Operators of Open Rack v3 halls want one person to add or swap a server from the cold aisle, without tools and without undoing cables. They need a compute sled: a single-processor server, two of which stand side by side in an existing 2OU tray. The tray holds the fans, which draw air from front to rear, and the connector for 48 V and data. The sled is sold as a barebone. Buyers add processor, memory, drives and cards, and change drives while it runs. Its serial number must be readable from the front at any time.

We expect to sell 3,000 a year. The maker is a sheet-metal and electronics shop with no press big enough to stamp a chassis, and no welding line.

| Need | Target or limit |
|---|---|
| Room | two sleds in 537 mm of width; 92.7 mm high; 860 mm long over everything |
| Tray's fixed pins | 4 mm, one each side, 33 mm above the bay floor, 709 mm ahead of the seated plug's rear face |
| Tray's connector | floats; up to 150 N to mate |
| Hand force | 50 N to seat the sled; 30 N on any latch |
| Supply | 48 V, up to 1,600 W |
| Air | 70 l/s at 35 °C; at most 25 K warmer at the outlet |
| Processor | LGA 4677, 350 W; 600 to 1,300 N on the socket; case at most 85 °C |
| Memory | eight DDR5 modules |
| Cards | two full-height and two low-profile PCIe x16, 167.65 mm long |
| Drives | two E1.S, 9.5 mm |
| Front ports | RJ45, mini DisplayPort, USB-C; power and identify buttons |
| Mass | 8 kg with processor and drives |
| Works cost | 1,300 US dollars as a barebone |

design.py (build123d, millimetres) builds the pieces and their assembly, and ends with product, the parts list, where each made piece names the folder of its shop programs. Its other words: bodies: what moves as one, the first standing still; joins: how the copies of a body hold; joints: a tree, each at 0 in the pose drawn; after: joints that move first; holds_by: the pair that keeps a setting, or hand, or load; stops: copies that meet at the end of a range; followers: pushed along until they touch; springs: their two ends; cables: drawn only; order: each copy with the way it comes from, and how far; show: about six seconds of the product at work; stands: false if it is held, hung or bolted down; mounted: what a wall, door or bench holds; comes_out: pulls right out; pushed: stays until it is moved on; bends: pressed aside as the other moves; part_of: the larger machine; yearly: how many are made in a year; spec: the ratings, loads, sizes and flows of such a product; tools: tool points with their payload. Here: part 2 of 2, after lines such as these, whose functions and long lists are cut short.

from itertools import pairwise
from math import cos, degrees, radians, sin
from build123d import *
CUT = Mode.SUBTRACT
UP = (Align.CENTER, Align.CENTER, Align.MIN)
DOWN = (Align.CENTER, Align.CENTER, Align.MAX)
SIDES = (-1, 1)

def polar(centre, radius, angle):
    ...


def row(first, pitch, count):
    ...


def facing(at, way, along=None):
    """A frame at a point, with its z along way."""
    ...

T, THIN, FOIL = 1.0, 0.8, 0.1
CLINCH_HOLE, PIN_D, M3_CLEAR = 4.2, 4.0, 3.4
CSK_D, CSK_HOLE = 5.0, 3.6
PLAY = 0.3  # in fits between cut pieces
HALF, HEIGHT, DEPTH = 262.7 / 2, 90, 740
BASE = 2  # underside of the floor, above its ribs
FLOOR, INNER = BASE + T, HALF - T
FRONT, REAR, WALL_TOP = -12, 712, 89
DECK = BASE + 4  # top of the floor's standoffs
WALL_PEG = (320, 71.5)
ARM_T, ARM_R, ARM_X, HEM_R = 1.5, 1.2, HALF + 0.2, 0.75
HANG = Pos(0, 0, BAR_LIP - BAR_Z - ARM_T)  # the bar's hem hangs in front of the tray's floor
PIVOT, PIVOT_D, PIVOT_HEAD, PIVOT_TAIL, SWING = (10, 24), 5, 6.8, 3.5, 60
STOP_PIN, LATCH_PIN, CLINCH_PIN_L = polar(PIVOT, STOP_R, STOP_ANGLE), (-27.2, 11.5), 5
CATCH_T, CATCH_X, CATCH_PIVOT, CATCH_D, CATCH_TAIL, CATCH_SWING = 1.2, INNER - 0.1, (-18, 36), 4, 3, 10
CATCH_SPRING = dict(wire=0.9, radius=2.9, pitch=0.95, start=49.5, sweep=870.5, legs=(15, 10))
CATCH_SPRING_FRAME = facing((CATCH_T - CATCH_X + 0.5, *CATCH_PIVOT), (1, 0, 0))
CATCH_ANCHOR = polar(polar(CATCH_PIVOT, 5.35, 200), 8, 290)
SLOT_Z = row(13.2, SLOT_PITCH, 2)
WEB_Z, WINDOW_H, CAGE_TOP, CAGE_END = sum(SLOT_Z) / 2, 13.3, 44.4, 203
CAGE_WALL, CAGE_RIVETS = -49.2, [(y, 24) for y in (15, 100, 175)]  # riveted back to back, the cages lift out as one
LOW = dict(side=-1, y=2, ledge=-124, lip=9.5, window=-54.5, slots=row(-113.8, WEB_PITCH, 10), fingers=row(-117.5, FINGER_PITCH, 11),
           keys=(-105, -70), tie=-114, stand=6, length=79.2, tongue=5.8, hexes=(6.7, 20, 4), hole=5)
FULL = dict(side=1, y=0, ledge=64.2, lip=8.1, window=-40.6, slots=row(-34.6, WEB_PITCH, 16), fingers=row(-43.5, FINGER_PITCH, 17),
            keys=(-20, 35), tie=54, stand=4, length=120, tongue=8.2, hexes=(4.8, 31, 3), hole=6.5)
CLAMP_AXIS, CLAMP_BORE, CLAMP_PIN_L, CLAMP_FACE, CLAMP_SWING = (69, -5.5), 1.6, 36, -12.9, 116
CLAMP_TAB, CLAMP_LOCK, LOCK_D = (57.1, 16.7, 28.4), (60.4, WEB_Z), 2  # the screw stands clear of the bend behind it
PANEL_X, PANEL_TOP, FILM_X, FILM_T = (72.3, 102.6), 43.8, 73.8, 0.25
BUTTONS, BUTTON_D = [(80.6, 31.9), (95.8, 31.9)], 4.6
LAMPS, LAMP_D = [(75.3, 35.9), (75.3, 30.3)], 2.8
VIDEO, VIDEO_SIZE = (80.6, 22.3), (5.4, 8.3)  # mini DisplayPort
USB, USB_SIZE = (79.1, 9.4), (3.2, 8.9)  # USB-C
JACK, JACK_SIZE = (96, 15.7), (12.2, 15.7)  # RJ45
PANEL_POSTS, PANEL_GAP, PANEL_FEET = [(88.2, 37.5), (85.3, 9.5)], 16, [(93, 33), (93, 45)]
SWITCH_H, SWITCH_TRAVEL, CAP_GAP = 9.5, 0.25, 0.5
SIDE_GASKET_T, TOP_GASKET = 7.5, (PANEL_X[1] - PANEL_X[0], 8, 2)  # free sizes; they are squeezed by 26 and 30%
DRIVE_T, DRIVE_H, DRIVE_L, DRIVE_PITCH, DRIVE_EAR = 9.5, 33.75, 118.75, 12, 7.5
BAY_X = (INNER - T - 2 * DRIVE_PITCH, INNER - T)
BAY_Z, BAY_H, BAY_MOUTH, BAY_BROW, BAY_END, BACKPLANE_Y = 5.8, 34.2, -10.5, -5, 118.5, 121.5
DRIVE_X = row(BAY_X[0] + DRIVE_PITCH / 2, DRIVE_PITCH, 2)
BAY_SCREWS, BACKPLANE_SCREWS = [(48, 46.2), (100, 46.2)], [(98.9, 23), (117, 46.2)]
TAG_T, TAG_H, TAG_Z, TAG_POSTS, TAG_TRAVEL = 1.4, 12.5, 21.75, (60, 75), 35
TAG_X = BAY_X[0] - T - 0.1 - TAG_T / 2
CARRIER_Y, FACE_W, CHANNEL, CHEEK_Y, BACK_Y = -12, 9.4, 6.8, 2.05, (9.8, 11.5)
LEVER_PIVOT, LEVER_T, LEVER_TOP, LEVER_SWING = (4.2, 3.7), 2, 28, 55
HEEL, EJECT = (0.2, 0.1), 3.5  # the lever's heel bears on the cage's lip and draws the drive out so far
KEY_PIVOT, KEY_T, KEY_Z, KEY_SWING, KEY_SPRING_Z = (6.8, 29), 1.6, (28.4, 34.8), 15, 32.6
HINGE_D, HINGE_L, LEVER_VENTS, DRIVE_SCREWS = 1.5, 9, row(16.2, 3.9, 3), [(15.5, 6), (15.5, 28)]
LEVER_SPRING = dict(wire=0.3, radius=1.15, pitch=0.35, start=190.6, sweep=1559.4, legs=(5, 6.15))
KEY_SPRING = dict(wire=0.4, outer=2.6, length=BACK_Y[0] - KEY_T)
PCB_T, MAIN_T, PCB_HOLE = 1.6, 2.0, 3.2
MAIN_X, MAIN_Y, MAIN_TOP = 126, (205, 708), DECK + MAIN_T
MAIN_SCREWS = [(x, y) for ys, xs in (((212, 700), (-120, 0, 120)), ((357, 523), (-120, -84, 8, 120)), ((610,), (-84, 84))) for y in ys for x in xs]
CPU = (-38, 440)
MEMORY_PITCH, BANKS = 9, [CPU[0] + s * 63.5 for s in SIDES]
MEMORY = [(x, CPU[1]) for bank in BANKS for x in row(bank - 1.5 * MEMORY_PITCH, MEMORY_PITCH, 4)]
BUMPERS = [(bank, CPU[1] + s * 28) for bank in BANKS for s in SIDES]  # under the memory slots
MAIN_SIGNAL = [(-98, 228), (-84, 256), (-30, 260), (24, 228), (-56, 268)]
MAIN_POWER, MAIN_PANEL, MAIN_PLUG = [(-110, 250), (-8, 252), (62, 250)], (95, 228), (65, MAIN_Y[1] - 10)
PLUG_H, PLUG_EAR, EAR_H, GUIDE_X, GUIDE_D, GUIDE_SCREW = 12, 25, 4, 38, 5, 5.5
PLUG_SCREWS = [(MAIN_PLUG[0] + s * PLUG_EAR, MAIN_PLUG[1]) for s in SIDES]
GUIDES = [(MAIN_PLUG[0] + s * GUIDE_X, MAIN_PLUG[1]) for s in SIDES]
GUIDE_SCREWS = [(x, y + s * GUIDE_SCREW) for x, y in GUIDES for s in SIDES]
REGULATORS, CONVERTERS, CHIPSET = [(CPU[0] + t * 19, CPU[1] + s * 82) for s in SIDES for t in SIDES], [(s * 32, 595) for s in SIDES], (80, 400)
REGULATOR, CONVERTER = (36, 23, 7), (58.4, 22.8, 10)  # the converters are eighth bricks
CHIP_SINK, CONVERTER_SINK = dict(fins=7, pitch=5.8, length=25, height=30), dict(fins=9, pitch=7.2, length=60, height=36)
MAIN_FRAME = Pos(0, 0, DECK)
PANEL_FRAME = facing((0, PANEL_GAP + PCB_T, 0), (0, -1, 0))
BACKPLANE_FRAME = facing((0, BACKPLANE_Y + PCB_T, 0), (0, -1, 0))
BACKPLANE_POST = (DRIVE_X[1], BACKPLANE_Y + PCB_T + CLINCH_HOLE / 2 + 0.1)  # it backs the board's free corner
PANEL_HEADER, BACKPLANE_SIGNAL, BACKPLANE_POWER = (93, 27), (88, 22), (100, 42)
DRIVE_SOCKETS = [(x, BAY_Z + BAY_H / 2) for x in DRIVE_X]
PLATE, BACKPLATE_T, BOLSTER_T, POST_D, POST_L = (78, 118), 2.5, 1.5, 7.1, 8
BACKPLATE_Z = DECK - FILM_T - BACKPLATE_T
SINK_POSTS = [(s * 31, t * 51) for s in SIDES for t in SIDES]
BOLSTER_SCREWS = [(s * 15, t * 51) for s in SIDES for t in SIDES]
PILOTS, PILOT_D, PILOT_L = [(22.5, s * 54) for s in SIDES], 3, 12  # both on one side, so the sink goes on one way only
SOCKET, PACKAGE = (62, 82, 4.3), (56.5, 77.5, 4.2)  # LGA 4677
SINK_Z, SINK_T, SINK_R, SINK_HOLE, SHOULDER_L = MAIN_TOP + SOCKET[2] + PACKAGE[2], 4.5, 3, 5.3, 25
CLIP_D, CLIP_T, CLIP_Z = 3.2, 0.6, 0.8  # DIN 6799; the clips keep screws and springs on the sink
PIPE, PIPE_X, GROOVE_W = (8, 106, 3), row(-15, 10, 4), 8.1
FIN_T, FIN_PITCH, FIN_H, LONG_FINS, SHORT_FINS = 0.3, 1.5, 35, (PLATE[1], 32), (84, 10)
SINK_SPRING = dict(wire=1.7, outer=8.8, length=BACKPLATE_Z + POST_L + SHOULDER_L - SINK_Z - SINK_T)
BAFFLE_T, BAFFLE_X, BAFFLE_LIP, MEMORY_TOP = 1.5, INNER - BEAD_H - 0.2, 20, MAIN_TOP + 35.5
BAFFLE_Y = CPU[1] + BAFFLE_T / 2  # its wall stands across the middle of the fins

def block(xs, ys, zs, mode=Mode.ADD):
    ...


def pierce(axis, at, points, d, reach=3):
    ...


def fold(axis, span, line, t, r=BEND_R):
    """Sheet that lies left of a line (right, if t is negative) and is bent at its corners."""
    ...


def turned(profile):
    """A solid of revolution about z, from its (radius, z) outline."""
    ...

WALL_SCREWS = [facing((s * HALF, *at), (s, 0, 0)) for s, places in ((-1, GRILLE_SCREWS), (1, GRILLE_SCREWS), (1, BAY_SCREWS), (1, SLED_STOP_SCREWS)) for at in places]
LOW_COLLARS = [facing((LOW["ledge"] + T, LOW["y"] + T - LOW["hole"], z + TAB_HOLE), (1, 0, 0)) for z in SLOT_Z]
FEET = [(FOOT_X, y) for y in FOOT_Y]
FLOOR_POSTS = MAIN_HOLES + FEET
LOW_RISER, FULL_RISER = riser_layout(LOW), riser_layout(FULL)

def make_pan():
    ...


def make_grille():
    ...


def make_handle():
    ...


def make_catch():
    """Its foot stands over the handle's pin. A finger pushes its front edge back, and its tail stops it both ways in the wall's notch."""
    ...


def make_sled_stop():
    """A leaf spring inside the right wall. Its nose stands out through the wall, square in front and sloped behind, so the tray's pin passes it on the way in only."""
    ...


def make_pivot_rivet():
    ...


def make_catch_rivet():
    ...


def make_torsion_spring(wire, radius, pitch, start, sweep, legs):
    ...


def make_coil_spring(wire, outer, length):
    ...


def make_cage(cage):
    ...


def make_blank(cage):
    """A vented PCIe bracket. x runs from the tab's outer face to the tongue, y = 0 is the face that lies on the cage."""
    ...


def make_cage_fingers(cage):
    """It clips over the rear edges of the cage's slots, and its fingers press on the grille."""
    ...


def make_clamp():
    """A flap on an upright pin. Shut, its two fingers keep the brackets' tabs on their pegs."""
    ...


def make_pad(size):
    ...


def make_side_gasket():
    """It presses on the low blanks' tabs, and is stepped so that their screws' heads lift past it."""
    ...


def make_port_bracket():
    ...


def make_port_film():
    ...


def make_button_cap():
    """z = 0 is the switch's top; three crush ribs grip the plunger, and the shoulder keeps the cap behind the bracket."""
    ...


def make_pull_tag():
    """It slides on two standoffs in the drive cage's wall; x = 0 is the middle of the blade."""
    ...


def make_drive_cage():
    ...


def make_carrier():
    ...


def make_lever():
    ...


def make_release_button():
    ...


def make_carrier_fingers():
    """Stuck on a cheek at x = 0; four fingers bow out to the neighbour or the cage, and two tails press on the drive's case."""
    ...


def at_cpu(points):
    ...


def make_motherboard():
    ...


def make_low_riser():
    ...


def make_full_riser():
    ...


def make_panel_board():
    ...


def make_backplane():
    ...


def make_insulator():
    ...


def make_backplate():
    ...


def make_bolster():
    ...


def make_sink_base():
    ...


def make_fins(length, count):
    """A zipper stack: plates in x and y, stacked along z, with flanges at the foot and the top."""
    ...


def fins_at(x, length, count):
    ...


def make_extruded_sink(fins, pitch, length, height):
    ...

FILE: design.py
def make_baffle():
    """Clear. It sends the air through the fins, past the memory and over the chipset; its wings stand on the floor and spring over the walls' pegs."""
    x, y, bend, front = BAFFLE_X, BAFFLE_Y, 2 * BAFFLE_T, WALL_PEG[0] - 10
    with BuildPart() as baffle:
        fold("z", (FLOOR, WALL_TOP - bend), [(-x, front), (-x, y), (x, y), (x, front)], -BAFFLE_T, BAFFLE_T)
        fold("x", (bend - x, x - bend), [(y, WALL_TOP - 2 * bend), (y, WALL_TOP), (y - BAFFLE_LIP, WALL_TOP)], BAFFLE_T, BAFFLE_T)
        for middle, half, top in ((0, x, MAIN_TOP + 0.5), *[(bank, 2 * MEMORY_PITCH - 0.5, MEMORY_TOP) for bank in BANKS],
                                  (CPU[0], PLATE[0] / 2 + 1, SINK_Z + SINK_T + FIN_H + 1), (CHIPSET[0], 15, MAIN_TOP + 12)):
            block((middle - half, middle + half), (y - bend, y), (FLOOR, top), CUT)
        pierce("x", 0, [(WALL_PEG[0], WALL_PEG[1] - PLAY)], CLINCH_HOLE + 2 * PLAY, HALF)
    return baffle.part


# Bought parts
def make_screw(d, length):
    """ISO 7045 pan head."""
    head, height = {2: (4, 1.6), 3: (5.6, 2.4)}[d]
    with BuildPart() as screw:
        Cylinder(head / 2, height, align=UP)
        fillet(screw.edges().sort_by(Axis.Z)[-1], 0.5 * height)
        Cylinder(d / 2, length, align=DOWN)
        with Locations((0, 0, height)):
            for size in ((d, 0.22 * d), (0.22 * d, d)):
                Box(*size, height, mode=CUT)
    return screw.part


def make_chassis_screw():
    land = -(CSK_D - CSK_HOLE) / 2
    with BuildPart() as screw:
        add(turned([(1.5, -4), (1.5, land), (CSK_HOLE / 2, land), (CSK_D / 2, 0)]))
        for size in ((2.4, 0.6), (0.6, 2.4)):
            Box(*size, 2, mode=CUT)
    return screw.part


def make_shoulder_screw(thread, d, shoulder, head, key, groove=()):
    """thread and head are (diameter, length); z = 0 is the shoulder's end."""
    top = shoulder + head[1]
    with BuildPart() as screw:
        add(turned([(thread[0] / 2, -thread[1]), (thread[0] / 2, 0), (d / 2, 0), *groove, (d / 2, shoulder), (head[0] / 2, shoulder), (head[0] / 2, top)]))
        with BuildSketch(Plane.XY.offset(top)):
            RegularPolygon(key / 2, 6, major_radius=False)
        extrude(amount=-0.6 * head[1], mode=CUT)
    return screw.part


def make_sink_screw():
    top = CLIP_Z + CLIP_T + 0.04
    return make_shoulder_screw((4, 5), 5, SHOULDER_L, (9, 4), 3, [(2.5, CLIP_Z), (CLIP_D / 2, CLIP_Z), (CLIP_D / 2, top), (2.5, top)])


def make_clip():
    with BuildPart() as clip:
        with BuildSketch():
            Circle(3.5)
            Circle(CLIP_D / 2, mode=CUT)
            Rectangle(4, 2.7, align=(Align.MIN, Align.CENTER), mode=CUT)
        extrude(amount=CLIP_T)
    return clip.part


def make_clinch_nut():
    with BuildPart() as nut:
        add(turned([(CLINCH_HOLE / 2, -0.9), (CLINCH_HOLE / 2, 0), (3.15, 0), (3.15, 1.5)]))
        Cylinder(1.5, 4, mode=CUT)
    return nut.part


def make_rod(d, length, bore=0):
    with BuildPart() as rod:
        Cylinder(d / 2, length, align=UP)
        if bore:
            Cylinder(bore / 2, length, align=UP, mode=CUT)
    return rod.part


def make_cage_rivet():
    with BuildPart() as rivet:
        Cylinder(1.5, 2 * T, align=DOWN)
        with Locations((0, 0, -1), Pos(0, 0, 1 - 2 * T) * Rot(180, 0, 0)):
            Sphere(2.8, 20.9, 90, align=None)
    return rivet.part


def make_socket(length, width, height, slot, depth):
    """A card-edge socket that stands on z = 0, along x."""
    with BuildPart() as socket:
        Box(length, width, height, align=UP)
        with Locations((0, 0, height)):
            Box(slot, 1.8, depth, align=DOWN, mode=CUT)
        chamfer(socket.faces().sort_by(Axis.Z)[-1].inner_wires()[0].edges(), 0.7)
    return socket.part


def make_memory_slot():
    with BuildPart() as slot:
        add(make_socket(142, 6.3, 6, 133.7, 3.6))
        for s in SIDES:
            block((s * 67.6, s * 71), (-2.6, 2.6), (6, 21))
    return slot.part


def make_header(length, width, height):
    """A header and its cable's latching plug as one solid; only the header is soldered"""
    with BuildPart() as header:
        Box(length, width, height / 2, align=UP)
        Box(length - 1.6, width - 1.6, height, align=UP)
        block((-2, 2), (0, width / 2), (0, height - 2))
    return header.part


def make_rear_plug():
    """Its pins go through the board, and its ears are screwed through the board to the pan."""
    with BuildPart() as plug:
        block((-20, 20), (-10, 21), (0, PLUG_H))
        block((-PLUG_EAR - 4, PLUG_EAR + 4), (-5, 5), (0, EAR_H))
        pierce("z", 0, [(s * PLUG_EAR, 0) for s in SIDES], PCB_HOLE, EAR_H)
        for x in (-14, -7, 7, 14):
            block((x - 1.2, x + 1.2), (12, 21), (2, 10), CUT)
        block((-3, 3), (14, 21), (3, 9), CUT)
    return plug.part


def make_guide_pin():
    """A die-cast foot with a tapered steel pin, level with the plug's contacts."""
    tip = FRONT + DEPTH - MAIN_PLUG[1]
    with BuildPart() as guide:
        block((-5, 5), (-10, 13), (0, EAR_H))
        block((-5, 5), (9, 13), (0, PLUG_H - 1))
        add(facing((0, 0, PLUG_H / 2), (0, 1, 0)) * turned([(GUIDE_D / 2, 13), (GUIDE_D / 2, tip - 4), (1.3, tip)]))
        pierce("z", 0, [(0, s * GUIDE_SCREW) for s in SIDES], PCB_HOLE, EAR_H)
    return guide.part


def make_cpu_socket():
    with BuildPart() as socket:
        Box(*SOCKET[:2], SOCKET[2] + 1.5, align=UP)
        with Locations((0, 0, SOCKET[2])):
            Box(PACKAGE[0] + 0.2, PACKAGE[1] + 0.2, 2, align=UP, mode=CUT)
        Box(18, 24, SOCKET[2], align=UP, mode=CUT)  # room for the board's capacitors
    return socket.part


def make_processor():
    with BuildPart() as processor:
        Box(*PACKAGE[:2], 1.6, align=UP)
        Box(PACKAGE[0] - 8, PACKAGE[1] - 8, PACKAGE[2], align=UP)
    return processor.part


def make_heat_pipe():
    with BuildPart() as pipe:
        with BuildSketch():
            SlotOverall(PIPE[1], PIPE[0], rotation=90)
        extrude(amount=PIPE[2])
    return pipe.part


def make_port(size, r, tongue):
    """A receptacle's shell and tongue, upright on its board."""
    height = PANEL_GAP + 0.5
    with BuildPart() as port:
        with BuildSketch():
            RectangleRounded(*size, r)
        extrude(amount=height)
        with BuildSketch(Plane.XY.offset(height)):
            RectangleRounded(size[0] - 0.6, size[1] - 0.6, r - 0.3)
        extrude(amount=-6.5, mode=CUT)
        Box(*tongue, height - 1, align=UP)
    return port.part


def make_jack():
    """RJ45: the plug's 11.68 x 6.6 lies upright, with its latch to the right; its nose stops 8.6 behind the catch."""
    top = PANEL_GAP + 0.6
    catch = top - 1.5
    stop = catch - 8.6
    with BuildPart() as jack:
        Box(*JACK_SIZE, top, align=UP)
        for xs, width, zs in (((-4.7, 2.2), 11.9, (stop, top)), ((2.2, 3.8), 6.3, (stop, top)), ((3.8, 5.2), 4, (stop, top)), ((3.8, 5.2), 6.3, (stop, catch))):
            block(xs, (-width / 2, width / 2), zs, CUT)
        for s in SIDES:  # link and activity lamps
            block((3.2, 5.2), (s * 4.3, s * 6.6), (top - 0.4, top), CUT)
        for y in row(-3.57, 1.02, 8):
            block((-4.7, -3.4), (y - 0.2, y + 0.2), (stop, 10))
    return jack.part


def make_light_pipe():
    """z = 0 is under its head, on the bracket."""
    return turned([(LAMP_D / 2, 1.3 - PANEL_GAP), (LAMP_D / 2, 0), (1.65, 0), (1.65, 0.3), (1, 0.6)])


def make_switch_body():
    with BuildPart() as body:
        Box(6, 6, 3.5, align=UP)
        for x in (-2.25, 2.25):
            block((x - 0.35, x + 0.35), (-4.5, 4.5), (0, 0.3))
        with Locations((0, 0, 3.5)):
            Cylinder(1.85, 2.6, mode=CUT)
    return body.part

def make_drive():
    """In the carrier's frame: mounting ear, case and 1C card edge."""
    front, middle = BACK_Y[1] + 0.2, BAY_H / 2
    zs, end = (middle - DRIVE_H / 2, middle + DRIVE_H / 2), front + DRIVE_L
    with BuildPart() as drive:
        block((0, 3), (front, front + DRIVE_EAR), zs)
        block((-DRIVE_T / 2, DRIVE_T / 2), (front + DRIVE_EAR, end - 7.5), zs)
        block((-0.785, 0.785), (end - 7.5, end), (middle - 9.95, middle + 9.95))
        pierce("x", 0, DRIVE_SCREWS, 2)
    return drive.part


def on_top(frame, points, turn=0, t=PCB_T):
    return [frame * Pos(*at, t) * Rot(0, 0, turn) for at in points]


def on_back(frame, points, turn=0):
    return [frame * Pos(*at) * Rot(180, 0, turn) for at in points]


def on_main(points, turn=0, lift=0):
    return on_top(MAIN_FRAME, points, turn, MAIN_T + lift)


RISERS = (LOW_RISER, FULL_RISER)
CARRIERS = [Pos(x, CARRIER_Y, BAY_Z) for x in DRIVE_X]
SIGNAL_H, POWER_H, HEADER_H = 12, 16, 10
SIGNAL_PLUGS = [place for r in RISERS for place in on_top(r["frame"], r["signal"], 90)] + on_back(BACKPLANE_FRAME, [BACKPLANE_SIGNAL], 90) + on_main(MAIN_SIGNAL)
POWER_PLUGS = [place for r in RISERS for place in on_top(r["frame"], [r["power"]], 90)] + on_back(BACKPLANE_FRAME, [BACKPLANE_POWER]) + on_main(MAIN_POWER)
PANEL_PLUGS = on_back(PANEL_FRAME, [PANEL_HEADER]) + on_main([MAIN_PANEL])

if __name__ == "__main__":
    m3x4, m3x5, standoff, clinch_pin = make_screw(3, 4), make_screw(3, 5), make_rod(CLINCH_HOLE, 4, 3), make_rod(PIN_D, CLINCH_PIN_L)
    low_blank, full_blank, carrier_fingers = make_blank(LOW), make_blank(FULL), make_carrier_fingers()
    carrier, lever, release, chip_sink = make_carrier(), make_lever(), make_release_button(), make_extruded_sink(**CHIP_SINK)
    assembly = Compound(children=[
        Pos() * make_pan(),  # Pan-1
        Pos() * make_grille(),  # Grille-1
        *[place * make_chassis_screw() for place in WALL_SCREWS],  # Chassis screw
        *[Pos(*at, BASE) * standoff for at in FLOOR_POSTS],  # Standoff

        *[facing((s * HALF, *WALL_PEG), (-s, 0, 0)) * standoff for s in SIDES],  # Standoff
        Pos(*CLAMP_AXIS, BASE) * make_rod(CLINCH_HOLE, 4, 2.5),  # Clamp standoff-1
        Pos(*BACKPLANE_POST, BASE) * make_rod(CLINCH_HOLE, 8, 3),  # Backplane post-1
        *[Pos(*at, FLOOR) * Rot(180, 0, 0) * turned([(4.2, -3), (5, 0)]) for at in BUMPERS],  # Bumper
        Pos() * make_handle(),  # Handle-1
        *[facing((s * HALF, *PIVOT), (s, 0, 0)) * make_pivot_rivet() for s in SIDES],  # Pivot rivet
        *[facing((s * INNER, *STOP_PIN), (s, 0, 0)) * make_rod(PIN_D, 2.5) for s in SIDES],  # Stop pin
        Pos() * make_catch(),  # Catch-1
        facing((-INNER, *CATCH_PIVOT), (1, 0, 0)) * make_catch_rivet(),  # Catch rivet-1
        CATCH_SPRING_FRAME * make_torsion_spring(**CATCH_SPRING),  # Catch spring-1
        facing((-ARM_X - ARM_T, *LATCH_PIN), (1, 0, 0)) * clinch_pin,  # Clinch pin-1
        facing((-CATCH_X, *CATCH_ANCHOR), (1, 0, 0)) * clinch_pin,  # Clinch pin-2
        Pos() * make_sled_stop(),  # Sled stop-1
        Pos() * make_cage(LOW),  # Low cage-1
        Pos() * make_cage(FULL),  # Full cage-1
        *[facing((CAGE_WALL + T, *at), (1, 0, 0)) * make_cage_rivet() for at in CAGE_RIVETS],  # Cage rivet
        *[Pos(LOW["ledge"] - THIN, LOW["y"] + T, z) * low_blank for z in SLOT_Z],  # Low blank
        *[Pos(FULL["ledge"] + THIN, T, z) * Rot(0, 180, 0) * full_blank for z in SLOT_Z],  # Full blank
        *[place * Pos(0, 0, -T - THIN) * Rot(180, 0, 0) * m3x4 for place in LOW_COLLARS],  # Blank screw
        Pos() * make_cage_fingers(LOW),  # Low fingers-1
        Pos() * make_cage_fingers(FULL),  # Full fingers-1
        *[Pos(*at, DECK + T) * m3x5 for at in FEET],  # Foot screw
        Pos() * make_clamp(),  # Card clamp-1
        Pos(*CLAMP_AXIS, DECK) * make_shoulder_screw((2.5, 3.5), 3, CLAMP_PIN_L, (5, 2), 2),  # Clamp screw-1
        facing((CLAMP_LOCK[0], CLAMP_FACE, CLAMP_LOCK[1]), (0, -1, 0)) * make_screw(LOCK_D, 4),  # Lock screw-1
        Pos() * make_side_gasket(),  # Side gasket-1
        Pos(sum(PANEL_X) / 2, 6, PANEL_TOP) * make_pad(TOP_GASKET),  # Top gasket-1
        LOW_RISER["frame"] * make_low_riser(),  # Low riser-1
        FULL_RISER["frame"] * make_full_riser(),  # Full riser-1
        *[place * make_rod(CLINCH_HOLE, LOW["stand"], 3) for place in on_top(LOW_RISER["frame"], LOW_RISER["screws"], t=-LOW["stand"])],  # Low standoff
        *[place * standoff for place in on_top(FULL_RISER["frame"], FULL_RISER["screws"], t=-FULL["stand"])],  # Full standoff
        *[place * m3x5 for r in RISERS for place in on_top(r["frame"], r["screws"])],  # Riser screw
        *[place * make_socket(89, 7.5, 11, 84.9, 7.6) for r in RISERS for place in on_top(r["frame"], r["sockets"])],  # Card socket
        Pos() * make_port_bracket(),  # Port bracket-1
        Pos() * make_port_film(),  # Port film-1
        *[facing((*at, BASE), (0, 0, -1)) * make_clinch_nut() for at in PANEL_FEET],  # Clinch nut
        *[Pos(*at, FLOOR + T) * make_screw(3, 3) for at in PANEL_FEET],  # Bracket screw
        *[facing((x, 0, z), (0, 1, 0)) * make_rod(CLINCH_HOLE, PANEL_GAP, 3) for x, z in PANEL_POSTS],  # Panel standoff
        PANEL_FRAME * make_panel_board(),  # Panel board-1
        *[place * m3x5 for place in on_back(PANEL_FRAME, PANEL_POSTS)],  # Panel screw
        on_top(PANEL_FRAME, [JACK])[0] * make_jack(),  # Network jack-1
        on_top(PANEL_FRAME, [VIDEO])[0] * make_port(VIDEO_SIZE, 0.8, (1.6, 5.8)),  # Video port-1
        on_top(PANEL_FRAME, [USB])[0] * make_port(USB_SIZE, 1.55, (0.7, 6.7)),  # USB port-1
        *[place * make_switch_body() for place in on_top(PANEL_FRAME, BUTTONS)],  # Switch body
        *[place * make_rod(3.5, SWITCH_H - 2.7) for place in on_top(PANEL_FRAME, BUTTONS, t=PCB_T + 2.7)],  # Switch plunger
        *[place * make_button_cap() for place in on_top(PANEL_FRAME, BUTTONS, t=PCB_T + SWITCH_H)],  # Button cap
        *[place * make_light_pipe() for place in on_top(PANEL_FRAME, LAMPS, t=PCB_T + PANEL_GAP)],  # Light pipe
        Pos() * make_drive_cage(),  # Drive cage-1
        Pos(TAG_X, 0, TAG_Z) * make_pull_tag(),  # Pull tag-1
        *[facing((BAY_X[0], y, TAG_Z), (-1, 0, 0)) * make_rod(CLINCH_HOLE, 3, 3) for y in TAG_POSTS],  # Tag standoff
        *[facing((BAY_X[0] - 3, y, TAG_Z), (-1, 0, 0)) * make_screw(3, 3) for y in TAG_POSTS],  # Tag screw
        *[facing((x, BAY_END - T, z), (0, 1, 0)) * standoff for x, z in BACKPLANE_SCREWS],  # Backplane standoff
        BACKPLANE_FRAME * make_backplane(),  # Backplane-1
        *[place * m3x5 for place in on_back(BACKPLANE_FRAME, BACKPLANE_SCREWS)],  # Backplane screw
        *[place * make_socket(23.9, 5.6, 10, 20.2, 7.5) for place in on_top(BACKPLANE_FRAME, DRIVE_SOCKETS, 90)],  # Drive socket
        *[place * carrier for place in CARRIERS],  # Carrier
        *[place * lever for place in CARRIERS],  # Lever
        *[place * release for place in CARRIERS],  # Release button
        *[place * facing((-HINGE_L / 2, *at), (1, 0, 0)) * make_rod(HINGE_D, HINGE_L) for place in CARRIERS for at in (LEVER_PIVOT, KEY_PIVOT)],  # Hinge pin
        *[place * facing((1.55, *LEVER_PIVOT), (1, 0, 0)) * make_torsion_spring(**LEVER_SPRING) for place in CARRIERS],  # Lever spring
        *[place * facing((0, KEY_T, KEY_SPRING_Z), (0, 1, 0)) * make_coil_spring(**KEY_SPRING) for place in CARRIERS],  # Button spring
        *[place * Pos(s * DRIVE_T / 2, 0, 18.3) * Rot(0, 90 - 90 * s, 0) * carrier_fingers for place in CARRIERS for s in SIDES],  # Carrier fingers
        *[place * make_drive() for place in CARRIERS],  # Drive
        *[place * facing((-2, *at), (-1, 0, 0)) * make_screw(2, 5) for place in CARRIERS for at in DRIVE_SCREWS],  # Drive screw
        MAIN_FRAME * make_motherboard(),  # Motherboard-1
        Pos(0, 0, DECK - FILM_T) * make_insulator(),  # Insulator-1
        *[place * m3x5 for place in on_main(MAIN_SCREWS)],  # Board screw
        *[place * make_memory_slot() for place in on_main(MEMORY, 90)],  # Memory slot
        *[place * make_header(24, 7, SIGNAL_H) for place in SIGNAL_PLUGS],  # Signal plug
        *[place * make_header(13, 9, POWER_H) for place in POWER_PLUGS],  # Power plug
        *[place * make_header(18, 6, HEADER_H) for place in PANEL_PLUGS],  # Panel plug
        on_main([MAIN_PLUG])[0] * make_rear_plug(),  # Rear plug-1
        *[place * make_guide_pin() for place in on_main(GUIDES)],  # Guide pin
        *[place * make_screw(3, 10) for place in on_main(PLUG_SCREWS + GUIDE_SCREWS, lift=EAR_H)],  # Plug screw
        *[place * make_pad(REGULATOR) for place in on_main(REGULATORS)],  # Regulator
        *[place * make_pad(CONVERTER) for place in on_main(CONVERTERS)],  # Converter
        on_main([CHIPSET])[0] * make_pad((23, 23, 2)),  # Chipset-1
        *[place * chip_sink for place in on_main(REGULATORS, lift=REGULATOR[2]) + on_main([CHIPSET], lift=2)],  # Chip sink
        *[place * make_extruded_sink(**CONVERTER_SINK) for place in on_main(CONVERTERS, lift=CONVERTER[2])],  # Converter sink
        on_main([CPU])[0] * make_cpu_socket(),  # Processor socket-1
        on_main([CPU], lift=SOCKET[2])[0] * make_processor(),  # Processor-1
        Pos(*CPU, BACKPLATE_Z) * make_backplate(),  # Backplate-1
        on_main([CPU])[0] * make_bolster(),  # Bolster plate-1
        *[place * make_rod(PILOT_D, PILOT_L) for place in on_main(at_cpu(PILOTS))],  # Pilot pin
        *[place * make_screw(3, 6) for place in on_main(at_cpu(BOLSTER_SCREWS), lift=BOLSTER_T)],  # Bolster screw
        *[Pos(*at, BACKPLATE_Z) * make_rod(POST_D, POST_L, 4) for at in at_cpu(SINK_POSTS)],  # Sink post
        Pos(*CPU, SINK_Z) * make_sink_base(),  # Sink base-1
        *[Pos(CPU[0] + x, CPU[1], SINK_Z + SINK_T - PIPE[2]) * make_heat_pipe() for x in PIPE_X],  # Heat pipe
        fins_at(0, *LONG_FINS) * make_fins(*LONG_FINS),  # Long fins-1
        *[fins_at(s * 31.5, *SHORT_FINS) * make_fins(*SHORT_FINS) for s in SIDES],  # Short fins
        *[Pos(*at, SINK_Z + SINK_T) * make_coil_spring(**SINK_SPRING) for at in at_cpu(SINK_POSTS)],  # Sink spring
        *[Pos(*at, BACKPLATE_Z + POST_L) * make_sink_screw() for at in at_cpu(SINK_POSTS)],  # Sink screw
        *[Pos(*at, BACKPLATE_Z + POST_L + CLIP_Z) * make_clip() for at in at_cpu(SINK_POSTS)],  # Sink clip
        Pos() * make_baffle(),  # Baffle-1
    ])
    assembly.move(HANG)


def named(piece, *numbers):
    return [f"{piece}-{n}" for n in numbers]


def every(piece, count):
    return named(piece, *range(1, count + 1))


def made(name, material, finish, **words):
    return {name: {"folder": name.lower().replace(" ", "_"), "material": material, "finish": finish, **words}}


def bought(name, sold_as, finish=None, material=None, grams=None, **words):
    return {name: {"bought": sold_as, **({"finish": finish, "material": material, "grams": grams} if finish else {}), **words}}


def thread(d, pitch, start, end, male=True, along=(0, 0, 1), at=(0, 0, 0)):
    return {"male": male, "d": d, "pitch": pitch, "from": Vector(at) + Vector(along) * start, "to": Vector(at) + Vector(along) * end}


def put(copies, way=(0, 0, 1), travel=100):
    return {"put": copies if isinstance(copies, list) else [copies], "from": way, "travel": travel}


def joined(copies, to, how):
    return [[copy, to, how] for copy in copies]


def spot(x, y, z):
    return (HANG * Pos(x, y, z)).position


def cable(d, finish, start, end, height, via=(), shift=0):
    """From the top of one plug to the top of another."""
    tops = [HANG * place * Pos(shift, 0, height) for place in (start, end)]
    ends = [["frame", top.position, top.z_axis.direction * s] for top, s in zip(tops, (1, -1))]
    return {"d": d, "finish": finish, "through": [ends[0], *[["frame", spot(*at) + Vector(0, shift, shift), way] for at, way in via], ends[1]]}


def spring_tips(frame, wire, radius, pitch, start, sweep, legs):
    return [(HANG * frame * Pos(*polar(polar((0, 0), radius, angle), leg, angle + turn), z)).position
            for angle, turn, z, leg in ((start, -90, 0, legs[0]), (start + sweep, 90, pitch * sweep / 360, legs[1]))]


GALVANISED, ZINC, STRIP = "galvanised steel DX51D", "zinc steel", "stainless spring steel 301"
PLASTIC, GLASS_FILLED = "PC-ABS V0", "PBT-GF30 V0"
LEFT, RIGHT, FORE, AFT, BELOW = (-1, 0, 0), (1, 0, 0), (0, -1, 0), (0, 1, 0), (0, 0, -1)
BAYS = (1, 2)
PAN_STANDOFFS = every("Standoff", len(FLOOR_POSTS) + 2)
FLOOR_INSERTS = ["Clamp standoff-1", "Backplane post-1", *every("Clinch nut", 2)]
CATCH_TIPS = spring_tips(CATCH_SPRING_FRAME, **CATCH_SPRING)
ON_MOTHERBOARD = [*every("Memory slot", 8), *named("Signal plug", 6, 7, 8, 9, 10), *named("Power plug", 4, 5, 6), "Panel plug-2", "Rear plug-1",
                  *every("Regulator", 4), *every("Converter", 2), "Chipset-1", "Processor socket-1"]
ON_RISER = {"Low": [*named("Card socket", 1, 2), *named("Signal plug", 1, 2), "Power plug-1"],
            "Full": [*named("Card socket", 3, 4), *named("Signal plug", 3, 4), "Power plug-2"]}
ON_PANEL = ["Network jack-1", "Video port-1", "USB port-1"]

SINKS = dict(zip([*every("Chip sink", 5), *every("Converter sink", 2)], [*every("Regulator", 4), "Chipset-1", *every("Converter", 2)]))
UNSCREWED = 3600


def in_bay(n, y, z):
    return (HANG * CARRIERS[n - 1] * Pos(0, y, z)).position


def carrier_steps(n):
    pair = (2 * n - 1, 2 * n)
    return [put(f"Carrier-{n}"), put(f"Button spring-{n}", FORE, 20), put(f"Release button-{n}", FORE, 20),
            put(f"Lever spring-{n}", FORE, 20), put(f"Lever-{n}", BELOW, 35), put(named("Hinge pin", *pair), LEFT, 15),
            put(f"Carrier fingers-{pair[0]}", LEFT, 10), put(f"Carrier fingers-{pair[1]}", RIGHT, 10),
            put(f"Drive-{n}", AFT, 20), put(named("Drive screw", *pair), LEFT, 15)]


def cage_groups(kind, way, back):
    return [{"group": f"{kind} riser", "steps": [put(f"{kind} riser-1"), put(ON_RISER[kind], way, 30)]},
            {"group": f"{kind} cage", "steps": [put(f"{kind} cage-1"), put(every(f"{kind} standoff", 3), back, 10), put(f"{kind} fingers-1", FORE, 20)]}]


def slot_steps(kind, way, screws):
    return [*[put(blank, way, 130) for blank in every(f"{kind} blank", 2)], put(f"@{kind} riser", way, 130), put(named("Riser screw", *screws), way, 30)]


product = {
    "name": "Half-width 2OU compute node for Open Rack v3",
    "yearly": 3000,
    "pieces": {
        **{name: entry for piece in ("Pan", "Grille", "Low cage", "Full cage", "Low blank", "Full blank", "Card clamp", "Port bracket", "Drive cage")
           for name, entry in made(piece, GALVANISED, ZINC).items()},
        **made("Handle", "steel DC01", ZINC),
        **made("Backplate", "structural steel S355", ZINC),
        **made("Catch", "stainless steel 304", "stainless steel"),
        **made("Sled stop", "stainless steel 304", "stainless steel"),
        **made("Bolster plate", "stainless steel 304", "stainless steel"),
        **made("Pivot rivet", "cold-heading steel C10C", ZINC, set=True),
        **made("Catch rivet", "cold-heading steel C10C", ZINC, set=True),
        **made("Catch spring", STRIP, "stainless steel", flexible=True),
        **made("Lever spring", STRIP, "stainless steel", flexible=True),
        **made("Button spring", "stainless steel 304", "stainless steel"),
        **made("Sink spring", "spring steel", "steel"),
        **made("Low fingers", STRIP, "stainless steel", flexible=True),
        **made("Full fingers", STRIP, "stainless steel", flexible=True),
        **made("Carrier fingers", STRIP, "stainless steel", flexible=True),
        **made("Side gasket", "foam", "#8a7f72 foam"),  # both gaskets are of nickel-plated, conductive foam
        **made("Top gasket", "foam", "#8a7f72 foam"),
        **made("Port film", "PC V0", "#38383c plastic"),
        **made("Insulator", "PC V0", "black plastic"),

        **made("Baffle", "PC V0", "clear", flexible=True),
        **made("Button cap", "PC V0", "#69717f plastic"),
        **made("Pull tag", PLASTIC, "black plastic", flexible=True),
        **made("Carrier", GLASS_FILLED, "black plastic"),
        **made("Lever", GLASS_FILLED, "#303034 plastic"),
        **made("Release button", PLASTIC, "#303034 plastic"),
        **{name: entry for piece in ("Motherboard", "Low riser", "Full riser", "Panel board", "Backplane") for name, entry in made(piece, "FR4", "#1c4a94 plastic").items()},
        **made("Sink base", "copper", "nickel"),
        **made("Long fins", "copper", "copper"),
        **made("Short fins", "copper", "copper"),
        **made("Chip sink", "aluminium 6063-T6", "aluminium"),
        **made("Converter sink", "aluminium 6063-T6", "aluminium"),
        # The M2 and M3 screws carry a locking patch
        **{name: entry for piece in ("Foot", "Riser", "Panel", "Board", "Backplane") for name, entry in bought(f"{piece} screw", "ISO7045 M3x5").items()},
        **bought("Blank screw", "ISO7045 M3x4"),
        **bought("Plug screw", "ISO7045 M3x10"),
        **bought("Lock screw", "ISO7045 M2x4"),
        **bought("Tag screw", "ISO7045 M3x3"),
        **bought("Bracket screw", "ISO7045 M3x3"),
        **bought("Bolster screw", "ISO7045 M3x6"),
        **bought("Clamp screw", "shoulder screw 3 x 36, M2.5", "stainless steel", "stainless steel 303", 2.4, threads=[thread(2.5, 0.45, 0, -3.5)]),
        **bought("Drive screw", "ISO7045 M2x5"),
        **bought("Hinge pin", "knurled pin for plastics 1.5 x 9, hardened", "stainless steel", "stainless steel 420", 0.1),
        **bought("Standoff", "STANDOFF M3x4"),
        **bought("Low standoff", "STANDOFF M3x6"),
        **bought("Full standoff", "STANDOFF M3x4"),
        **bought("Tag standoff", "STANDOFF M3x3"),
        **bought("Panel standoff", "STANDOFF M3x16"),
        **bought("Clamp standoff", "STANDOFF M2.5x4"),
        **bought("Backplane standoff", "STANDOFF M3x4"),
        **bought("Backplane post", "STANDOFF M3x8"),
        **bought("Sink post", "STANDOFF M4x8"),
        **bought("Clinch nut", "CLINCH M3"),
        **bought("Sink clip", "DIN6799 3.2"),
        **bought("Bumper", "FOOT 10x3"),
        **bought("Chassis screw", "countersunk chassis screw M3 x 4, undercut head, cross recess", ZINC, "steel", 0.3, threads=[thread(3, 0.5, -0.7, -4)]),
        **bought("Sink screw", "captive shoulder screw 5 x 25, M4, grooved for a clip, 12.9", "blackened steel", "alloy steel 12.9", 6, threads=[thread(4, 0.7, 0, -5)]),
        **bought("Clinch pin", "self-clinching pin 4 x 5 with a knurled flush head, hardened stainless", "stainless steel", "stainless steel", 0.5),
        **bought("Stop pin", "self-clinching pin 4 x 2.5 with a knurled flush head, hardened stainless", "stainless steel", "stainless steel", 0.25),
        **bought("Pilot pin", "self-clinching pin 3 x 12 with a knurled flush head, hardened stainless", "stainless steel", "stainless steel", 0.7),
        **bought("Guide pin", "right-angle guide module for a board, pin 5 across", "nickel", "zinc", 11),
        **bought("Cage rivet", "RIVET 3x2"),
        **bought("Heat pipe", "heat pipe 6 x 106, flattened to 3", "copper", "copper", 9),
        **bought("Light pipe", "press-fit light pipe 2.8 x 14.7, with head and crush ribs", "clear", "PC", 0.1),
        **bought("Network jack", "shielded gigabit RJ45 jack with magnetics and two lamps, vertical, with shell legs", "nickel", "brass", 5, inside="black plastic"),
        **bought("Video port", "mini DisplayPort receptacle, vertical, with shell legs", "nickel", "stainless steel", 1.5, inside="black plastic"),
        **bought("USB port", "USB-C receptacle, vertical, with shell legs", "nickel", "stainless steel", 1, inside="black plastic"),
        **bought("Switch body", "gull-wing tact switch, 6 square, 9.5 tall, 1.6 N", "black plastic", "pa6", 0.25),
        **bought("Switch plunger", "gull-wing tact switch, 6 square, 9.5 tall, 1.6 N", "grey plastic", "pom", 0.09),
        **bought("Card socket", "PCIe x16 card-edge socket, 164 contacts, surface mount", "black plastic", "LCP", 8),
        **bought("Drive socket", "EDSFF 1C card-edge socket, 56 contacts, surface mount", "black plastic", "LCP", 2),
        **bought("Memory slot", "DDR5 DIMM socket, 288 contacts, surface mount", "#1f56c4 plastic", "LCP", 9),
        **bought("Signal plug", "MCIO x8 header with latching cable plug, 74 contacts", "black plastic", "LCP", 4),
        **bought("Power plug", "3.0 mm power header with latching cable plug, 8 contacts, 8 A each", "#e6dfb8 plastic", "LCP", 3),
        **bought("Panel plug", "1.0 mm header with latching cable plug, 30 contacts", "#e6dfb8 plastic", "LCP", 1),
        **bought("Rear plug", "blind-mate power and signal connector, right angle, with soldered pins and screw ears, 60 V 50 A", "black plastic", "LCP", 25),
        **bought("Regulator", "current-sharing multiphase regulator module 12 V to 1.8 V, 100 A, loss 10 W", "dark grey plastic", "epoxy", 22),
        **bought("Converter", "regulated bus converter module 48 V (40 to 60) to 12 V, 70 A, loss 26 W, eighth brick", "dark grey plastic", "epoxy", 45),
        **bought("Chipset", "platform controller chip, BGA 23 x 23, 11 W", "black plastic", "epoxy", 3),
        **bought("Processor socket", "LGA 4677 processor socket", "black plastic", "LCP", 35),
        **bought("Processor", "server processor chip, LGA 4677, 350 W", "nickel", "copper", 110, prop=True),
        **bought("Drive", "E1.S solid-state drive 9.5 mm, 12 W", "dark grey paint", "aluminium", 65,
                 threads=[thread(2, 0.4, 0, 3, False, RIGHT, (0, *at)) for at in DRIVE_SCREWS]),
    },
    "bodies": {
        "frame": ["Pan-1"],
        "handle": ["Handle-1", "Clinch pin-1"],
        "catch": ["Catch-1", "Clinch pin-2"],
        "clamp": ["Card clamp-1"],
        "lock screw": ["Lock screw-1"],
        "tag": ["Pull tag-1"],
        "power button": ["Switch plunger-1", "Button cap-1"],
        "ID button": ["Switch plunger-2", "Button cap-2"],
        **{f"carrier {n}": [f"Carrier-{n}", f"Drive-{n}", f"Lever spring-{n}", f"Button spring-{n}",
                            *[f"{piece}-{k}" for piece in ("Hinge pin", "Carrier fingers", "Drive screw") for k in (2 * n - 1, 2 * n)]] for n in BAYS},
        **{f"lever {n}": [f"Lever-{n}"] for n in BAYS},
        **{f"release {n}": [f"Release button-{n}"] for n in BAYS},
    },
    "joins": [
        # Standoffs, posts and clinch pins clinch themselves in; their grooves, and the knurls and ribs of hinge pins and light pipes, are left out
        *joined([*PAN_STANDOFFS, *FLOOR_INSERTS, *every("Stop pin", 2)], "Pan-1", "press"),
        *joined([*every("Pivot rivet", 2), "Catch rivet-1"], "Pan-1", "stake"),
        ["Clinch pin-1", "Handle-1", "press"], ["Clinch pin-2", "Catch-1", "press"],
        *[join for kind in ON_RISER for join in joined(every(f"{kind} standoff", 3), f"{kind} cage-1", "press")],
        *[[f"{kind} fingers-1", f"{kind} cage-1", "clamp"] for kind in ON_RISER],
        *[join for kind, parts in ON_RISER.items() for join in joined(parts, f"{kind} riser-1", "solder")],
        *joined(["Side gasket-1", *every("Bumper", 4)], "Pan-1", "glue"), *joined(["Top gasket-1", "Port film-1"], "Port bracket-1", "glue"),
        *joined(every("Panel standoff", 2) + every("Light pipe", 2), "Port bracket-1", "press"),
        *joined([*ON_PANEL, *every("Switch body", 2), "Panel plug-1"], "Panel board-1", "solder"),
        *[[f"Button cap-{n}", f"Switch plunger-{n}", "press"] for n in (1, 2)],
        *joined(every("Tag standoff", 2) + every("Backplane standoff", 2), "Drive cage-1", "press"),
        *joined([*every("Drive socket", 2), "Signal plug-5", "Power plug-3"], "Backplane-1", "solder"),
        *[[f"{piece}-{k}", f"Carrier-{(k + 1) // 2}", how] for piece, how in (("Hinge pin", "press"), ("Carrier fingers", "glue")) for k in (1, 2, 3, 4)],
        *joined(ON_MOTHERBOARD, "Motherboard-1", "solder"), ["Insulator-1", "Motherboard-1", "glue"],
        *[[sink, chip, "glue"] for sink, chip in SINKS.items()],  # conductive epoxy; the processor's sink lies on grease
        *joined(every("Sink post", 4), "Backplate-1", "press"), *joined(every("Pilot pin", 2), "Bolster plate-1", "press"),
        *[[clip, screw, "snap"] for clip, screw in zip(every("Sink clip", 4), every("Sink screw", 4))],
        *joined([*every("Heat pipe", 4), "Long fins-1", *every("Short fins", 2)], "Sink base-1", "solder"),
        *[["Baffle-1", peg, "snap"] for peg in PAN_STANDOFFS[-2:]],
    ],
    "joints": [
        {"name": "catch", "type": "hinge", "on": "frame", "moves": "catch", "at": spot(-CATCH_X, *CATCH_PIVOT), "axis": RIGHT, "range": [0, CATCH_SWING]},
        {"name": "handle", "type": "hinge", "on": "frame", "moves": "handle", "at": spot(0, *PIVOT), "axis": LEFT, "range": [0, SWING],
         "after": {"catch": CATCH_SWING}, "holds_by": "hand"},  # open, it falls back; shut, the catch holds it
        {"name": "lock screw", "type": "screw", "on": "frame", "moves": "lock screw", "at": spot(CLAMP_LOCK[0], CLAMP_FACE, CLAMP_LOCK[1]), "axis": FORE, "pitch": 0.4,
         "range": [0, UNSCREWED], "comes_out": True},
        {"name": "clamp", "type": "hinge", "on": "frame", "moves": "clamp", "at": spot(*CLAMP_AXIS, WEB_Z), "axis": (0, 0, 1), "range": [0, CLAMP_SWING],
         "after": {"lock screw": UNSCREWED}, "holds_by": ["Lock screw-1", "Card clamp-1"]},
        {"name": "tag", "type": "slide", "on": "frame", "moves": "tag", "at": spot(TAG_X, TAG_POSTS[0], TAG_Z), "axis": FORE, "range": [0, TAG_TRAVEL],
         "holds_by": ["Pull tag-1", "Tag standoff-2"]},
        *[{"name": name, "type": "slide", "on": "frame", "moves": name, "at": spot(x, PANEL_GAP - SWITCH_H, z), "axis": AFT, "range": [0, SWITCH_TRAVEL]}
          for name, (x, z) in zip(("power button", "ID button"), BUTTONS)],
        *[joint for n in BAYS for joint in (
            {"name": f"drive {n}", "type": "slide", "on": "frame", "moves": f"carrier {n}", "at": in_bay(n, 60, BAY_H / 2), "axis": FORE, "range": [0, 130],
             "comes_out": True, "after": {f"release {n}": KEY_SWING, f"lever {n}": LEVER_SWING}},
            {"name": f"release {n}", "type": "hinge", "on": f"carrier {n}", "moves": f"release {n}", "at": in_bay(n, *KEY_PIVOT), "axis": LEFT, "range": [0, KEY_SWING]},
            {"name": f"lever {n}", "type": "hinge", "on": f"carrier {n}", "moves": f"lever {n}", "at": in_bay(n, *LEVER_PIVOT), "axis": RIGHT, "range": [0, LEVER_SWING],
             "after": {f"release {n}": KEY_SWING}, "holds_by": [f"Release button-{n}", f"Lever-{n}"]})],
    ],
    "stops": [
        *[{"joint": "handle", "at": at, "between": ["Handle-1", "Stop pin-2"]} for at in (0, SWING)],
        *[{"joint": "catch", "at": at, "between": ["Catch-1", "Pan-1"]} for at in (0, CATCH_SWING)],
        {"joint": "clamp", "at": 0, "between": ["Card clamp-1", "Full cage-1"]},
        *[{"joint": f"lever {n}", "at": LEVER_SWING, "between": [f"Lever-{n}", f"Carrier-{n}"]} for n in BAYS],
        *[{"joint": f"release {n}", "at": at, "between": [f"Release button-{n}", f"Carrier-{n}"]} for n in BAYS for at in (0, KEY_SWING)],
    ],
    "followers": [{"joint": f"drive {n}", "between": [f"Lever-{n}", "Drive cage-1"], "pushed": True} for n in BAYS],
    "bends": [["Pull tag-1", post] for post in every("Tag standoff", 2)],
    "springs": [
        {"copy": "Catch spring-1", "from": ["frame", CATCH_TIPS[0]], "to": ["catch", CATCH_TIPS[1]]},
        *[{"copy": f"Button spring-{n}", "from": [f"release {n}", in_bay(n, KEY_T, KEY_SPRING_Z)], "to": [f"carrier {n}", in_bay(n, BACK_Y[0], KEY_SPRING_Z)]} for n in BAYS],
        *[{"copy": f"Lever spring-{n}", "from": [f"lever {n}", tips[0]], "to": [f"carrier {n}", tips[1]]}
          for n in BAYS for tips in [spring_tips(CARRIERS[n - 1] * facing((1.55, *LEVER_PIVOT), RIGHT), **LEVER_SPRING)]],
    ],
    "cables": [
        # Each riser takes 12.5 A over two pairs of 16 AWG wires
        *[cable(5, "black rubber", SIGNAL_PLUGS[a], SIGNAL_PLUGS[b], SIGNAL_H, [(via, AFT)])
          for a, b, via in ((0, 5, (-100, 205, 42)), (1, 6, (-96, 226, 45)), (2, 8, (20, 205, 42)), (3, 7, (-6, 224, 46)))],
        cable(7, "#3c3c42 rubber", SIGNAL_PLUGS[4], SIGNAL_PLUGS[9], SIGNAL_H, [((97, 179, 48), (-0.2, 0.7, 0.7)), ((56, 218, 57), (-1, 0.3, 0)), ((-26, 250, 52), (-0.9, 0.5, 0))]),
        *[cable(2.4, colour, POWER_PLUGS[a], POWER_PLUGS[b], POWER_H, [(via, AFT)], shift)
          for a, b, via in ((0, 3, (-116, 228, 34)), (1, 4, (-2, 228, 34))) for colour, shift in zip(2 * ("yellow rubber", "black rubber"), row(-4.5, 3, 4))],
        *[cable(2, colour, POWER_PLUGS[2], POWER_PLUGS[5], POWER_H, [((103, 175, 57), (0, 0.8, 0.6)), ((82, 210, 65), (-0.7, 0.7, 0))], shift)
          for colour, shift in (("yellow rubber", 2.2), ("#d8481c rubber", 0.7), ("red rubber", -0.8), ("black rubber", -2.3))],
        cable(4, "black rubber", *PANEL_PLUGS, HEADER_H, [((76, 90, 30), AFT), ((76, 170, 40), AFT)]),
    ],
    "order": [
        put("Pan-1"), put(PAN_STANDOFFS[:-2] + FLOOR_INSERTS, BELOW, 12), put(PAN_STANDOFFS[-2], LEFT, 10), put(PAN_STANDOFFS[-1], RIGHT, 10),
        {"group": "catch", "steps": [put("Catch-1"), put("Clinch pin-2", LEFT, 10)]}, put("@catch", FORE, 30), put("Catch spring-1", RIGHT, 10), put("Catch rivet-1", RIGHT, 10),
        {"group": "handle", "steps": [put("Handle-1"), put("Clinch pin-1", LEFT, 10)]},
        put("@handle", FORE, 60), put("Stop pin-1", RIGHT, 10), put("Stop pin-2", LEFT, 10), put("Pivot rivet-1", LEFT, 10), put("Pivot rivet-2", RIGHT, 10),
        {"group": "backplane", "steps": [put("Backplane-1"), put(every("Drive socket", 2), FORE, 20), put(["Signal plug-5", "Power plug-3"], AFT, 20)]},
        {"group": "drive cage", "steps": [put("Drive cage-1"), put(every("Tag standoff", 2), RIGHT, 6), put(every("Backplane standoff", 2), FORE, 6),
                                          put("Pull tag-1", LEFT, 20), put(every("Tag screw", 2), LEFT, 20), put("@backplane", AFT, 20), put(every("Backplane screw", 2), AFT, 30)]},
        {"put": ["@drive cage"], "path": [(-6, 0, 0), (0, 0, 100)]}, put(named("Chassis screw", 5, 6), RIGHT, 10),
        {"put": ["Sled stop-1"], "path": [(-6, 0, 0), (0, 0, 100)]}, put(named("Chassis screw", 7, 8), RIGHT, 10),
        {"group": "panel board", "steps": [put("Panel board-1"), put(ON_PANEL, FORE, 20), put("Panel plug-1", AFT, 20),
                                           *[step for n in (1, 2) for step in (put([f"Switch body-{n}", f"Switch plunger-{n}"], FORE, 20), put(f"Button cap-{n}", FORE, 20))]]},
        {"group": "port panel", "steps": [put("Port bracket-1"), put(every("Panel standoff", 2), FORE, 20), put("Port film-1", FORE, 10), put(every("Light pipe", 2), FORE, 20),
                                          put("@panel board", AFT, 60), put(every("Panel screw", 2), AFT, 50), put("Top gasket-1", travel=10)]},
        {"put": ["@port panel"], "path": [(-2, 0, 0), (0, 0, 100)]}, put(every("Bracket screw", 2)),
        {"group": "backplate", "steps": [put("Backplate-1"), put(every("Sink post", 4), BELOW, 20)]},
        {"group": "bolster", "steps": [put("Bolster plate-1"), put(every("Pilot pin", 2), BELOW, 20)]},
        {"group": "motherboard", "steps": [put("Motherboard-1"), put(ON_MOTHERBOARD, travel=30), put(list(SINKS), travel=30), put("Insulator-1", BELOW, 10),
                                           put("@backplate", BELOW, 20), put("@bolster", travel=30), put(every("Bolster screw", 4), travel=30)]},
        put(every("Bumper", 4)), {"put": ["@motherboard"], "path": [(0, 0, 20), (0, -4, 0), (0, 0, 80)]}, put(every("Board screw", len(MAIN_SCREWS))),
        put(every("Guide pin", 2)), put(every("Plug screw", 6)), put("Processor-1"),
        {"group": "heat sink", "steps": [put("Sink base-1"), put(every("Heat pipe", 4), travel=10), put(["Long fins-1", *every("Short fins", 2)], travel=10),
                                         put(every("Sink spring", 4)), put(every("Sink screw", 4)), put(every("Sink clip", 4), LEFT, 8)]},
        put("@heat sink"), put("Baffle-1"), put("Side gasket-1", RIGHT, 20),
        *cage_groups("Low", LEFT, RIGHT), *cage_groups("Full", RIGHT, LEFT),
        {"group": "card cages", "steps": [put("@Full cage"), put("@Low cage", LEFT, 20), put(every("Cage rivet", 3), RIGHT, 10),
                                          *slot_steps("Low", LEFT, (1, 2, 3)), put(every("Blank screw", 2), LEFT, 10), *slot_steps("Full", RIGHT, (4, 5, 6))]},
        put("@card cages"), put(every("Foot screw", 2)), put("Card clamp-1", FORE, 50), put("Clamp screw-1"), put("Lock screw-1", FORE, 10),
        put("Grille-1"), put(named("Chassis screw", 1, 2), LEFT, 10), put(named("Chassis screw", 3, 4), RIGHT, 10),
        # A carrier goes in with its lever open, which is shut afterwards
        *[step for n in BAYS for step in ({"group": f"carrier {n}", "steps": carrier_steps(n)}, put(f"@carrier {n}", FORE, 180))],
    ],
    "show": [
        {"move": {"power button": SWITCH_TRAVEL}, "seconds": 0.2}, {"light": True, "seconds": 0.3}, {"move": {"power button": 0}, "seconds": 0.2},
        {"move": {"release 2": KEY_SWING}, "seconds": 0.3}, {"move": {"lever 2": LEVER_SWING, "drive 2": EJECT}, "seconds": 0.5}, {"move": {"drive 2": 90}, "seconds": 1},
        {"move": {"drive 2": EJECT}, "seconds": 0.9}, {"move": {"lever 2": 0, "drive 2": 0}, "seconds": 0.4}, {"move": {"release 2": 0}, "seconds": 0.2},
        {"move": {"catch": CATCH_SWING}, "seconds": 0.3}, {"move": {"handle": SWING}, "seconds": 1}, {"move": {"handle": 0}, "seconds": 0.9}, {"move": {"catch": 0}, "seconds": 0.2},
    ],
    "stands": False, "mounted": ["Pan-1"], "part_of": "two-node 2OU tray of an Open Rack v3",
    "spec": {
        "volts": 48, "watts": 1600,
        "mates": [["Drive cage-1", "E1.S bay"], ["Drive-1", "E1.S"], ["Full blank-1", "PCIe bracket"], ["Network jack-1", "RJ45 jack"]],
        "swap": {"pull": FORE, "grip": "Handle-1", "release": "catch", "tools": False},
        "air": {"in": FORE, "watts": 1600, "rise": 20, "inlet": 35, "m_s": 3},
    },
}
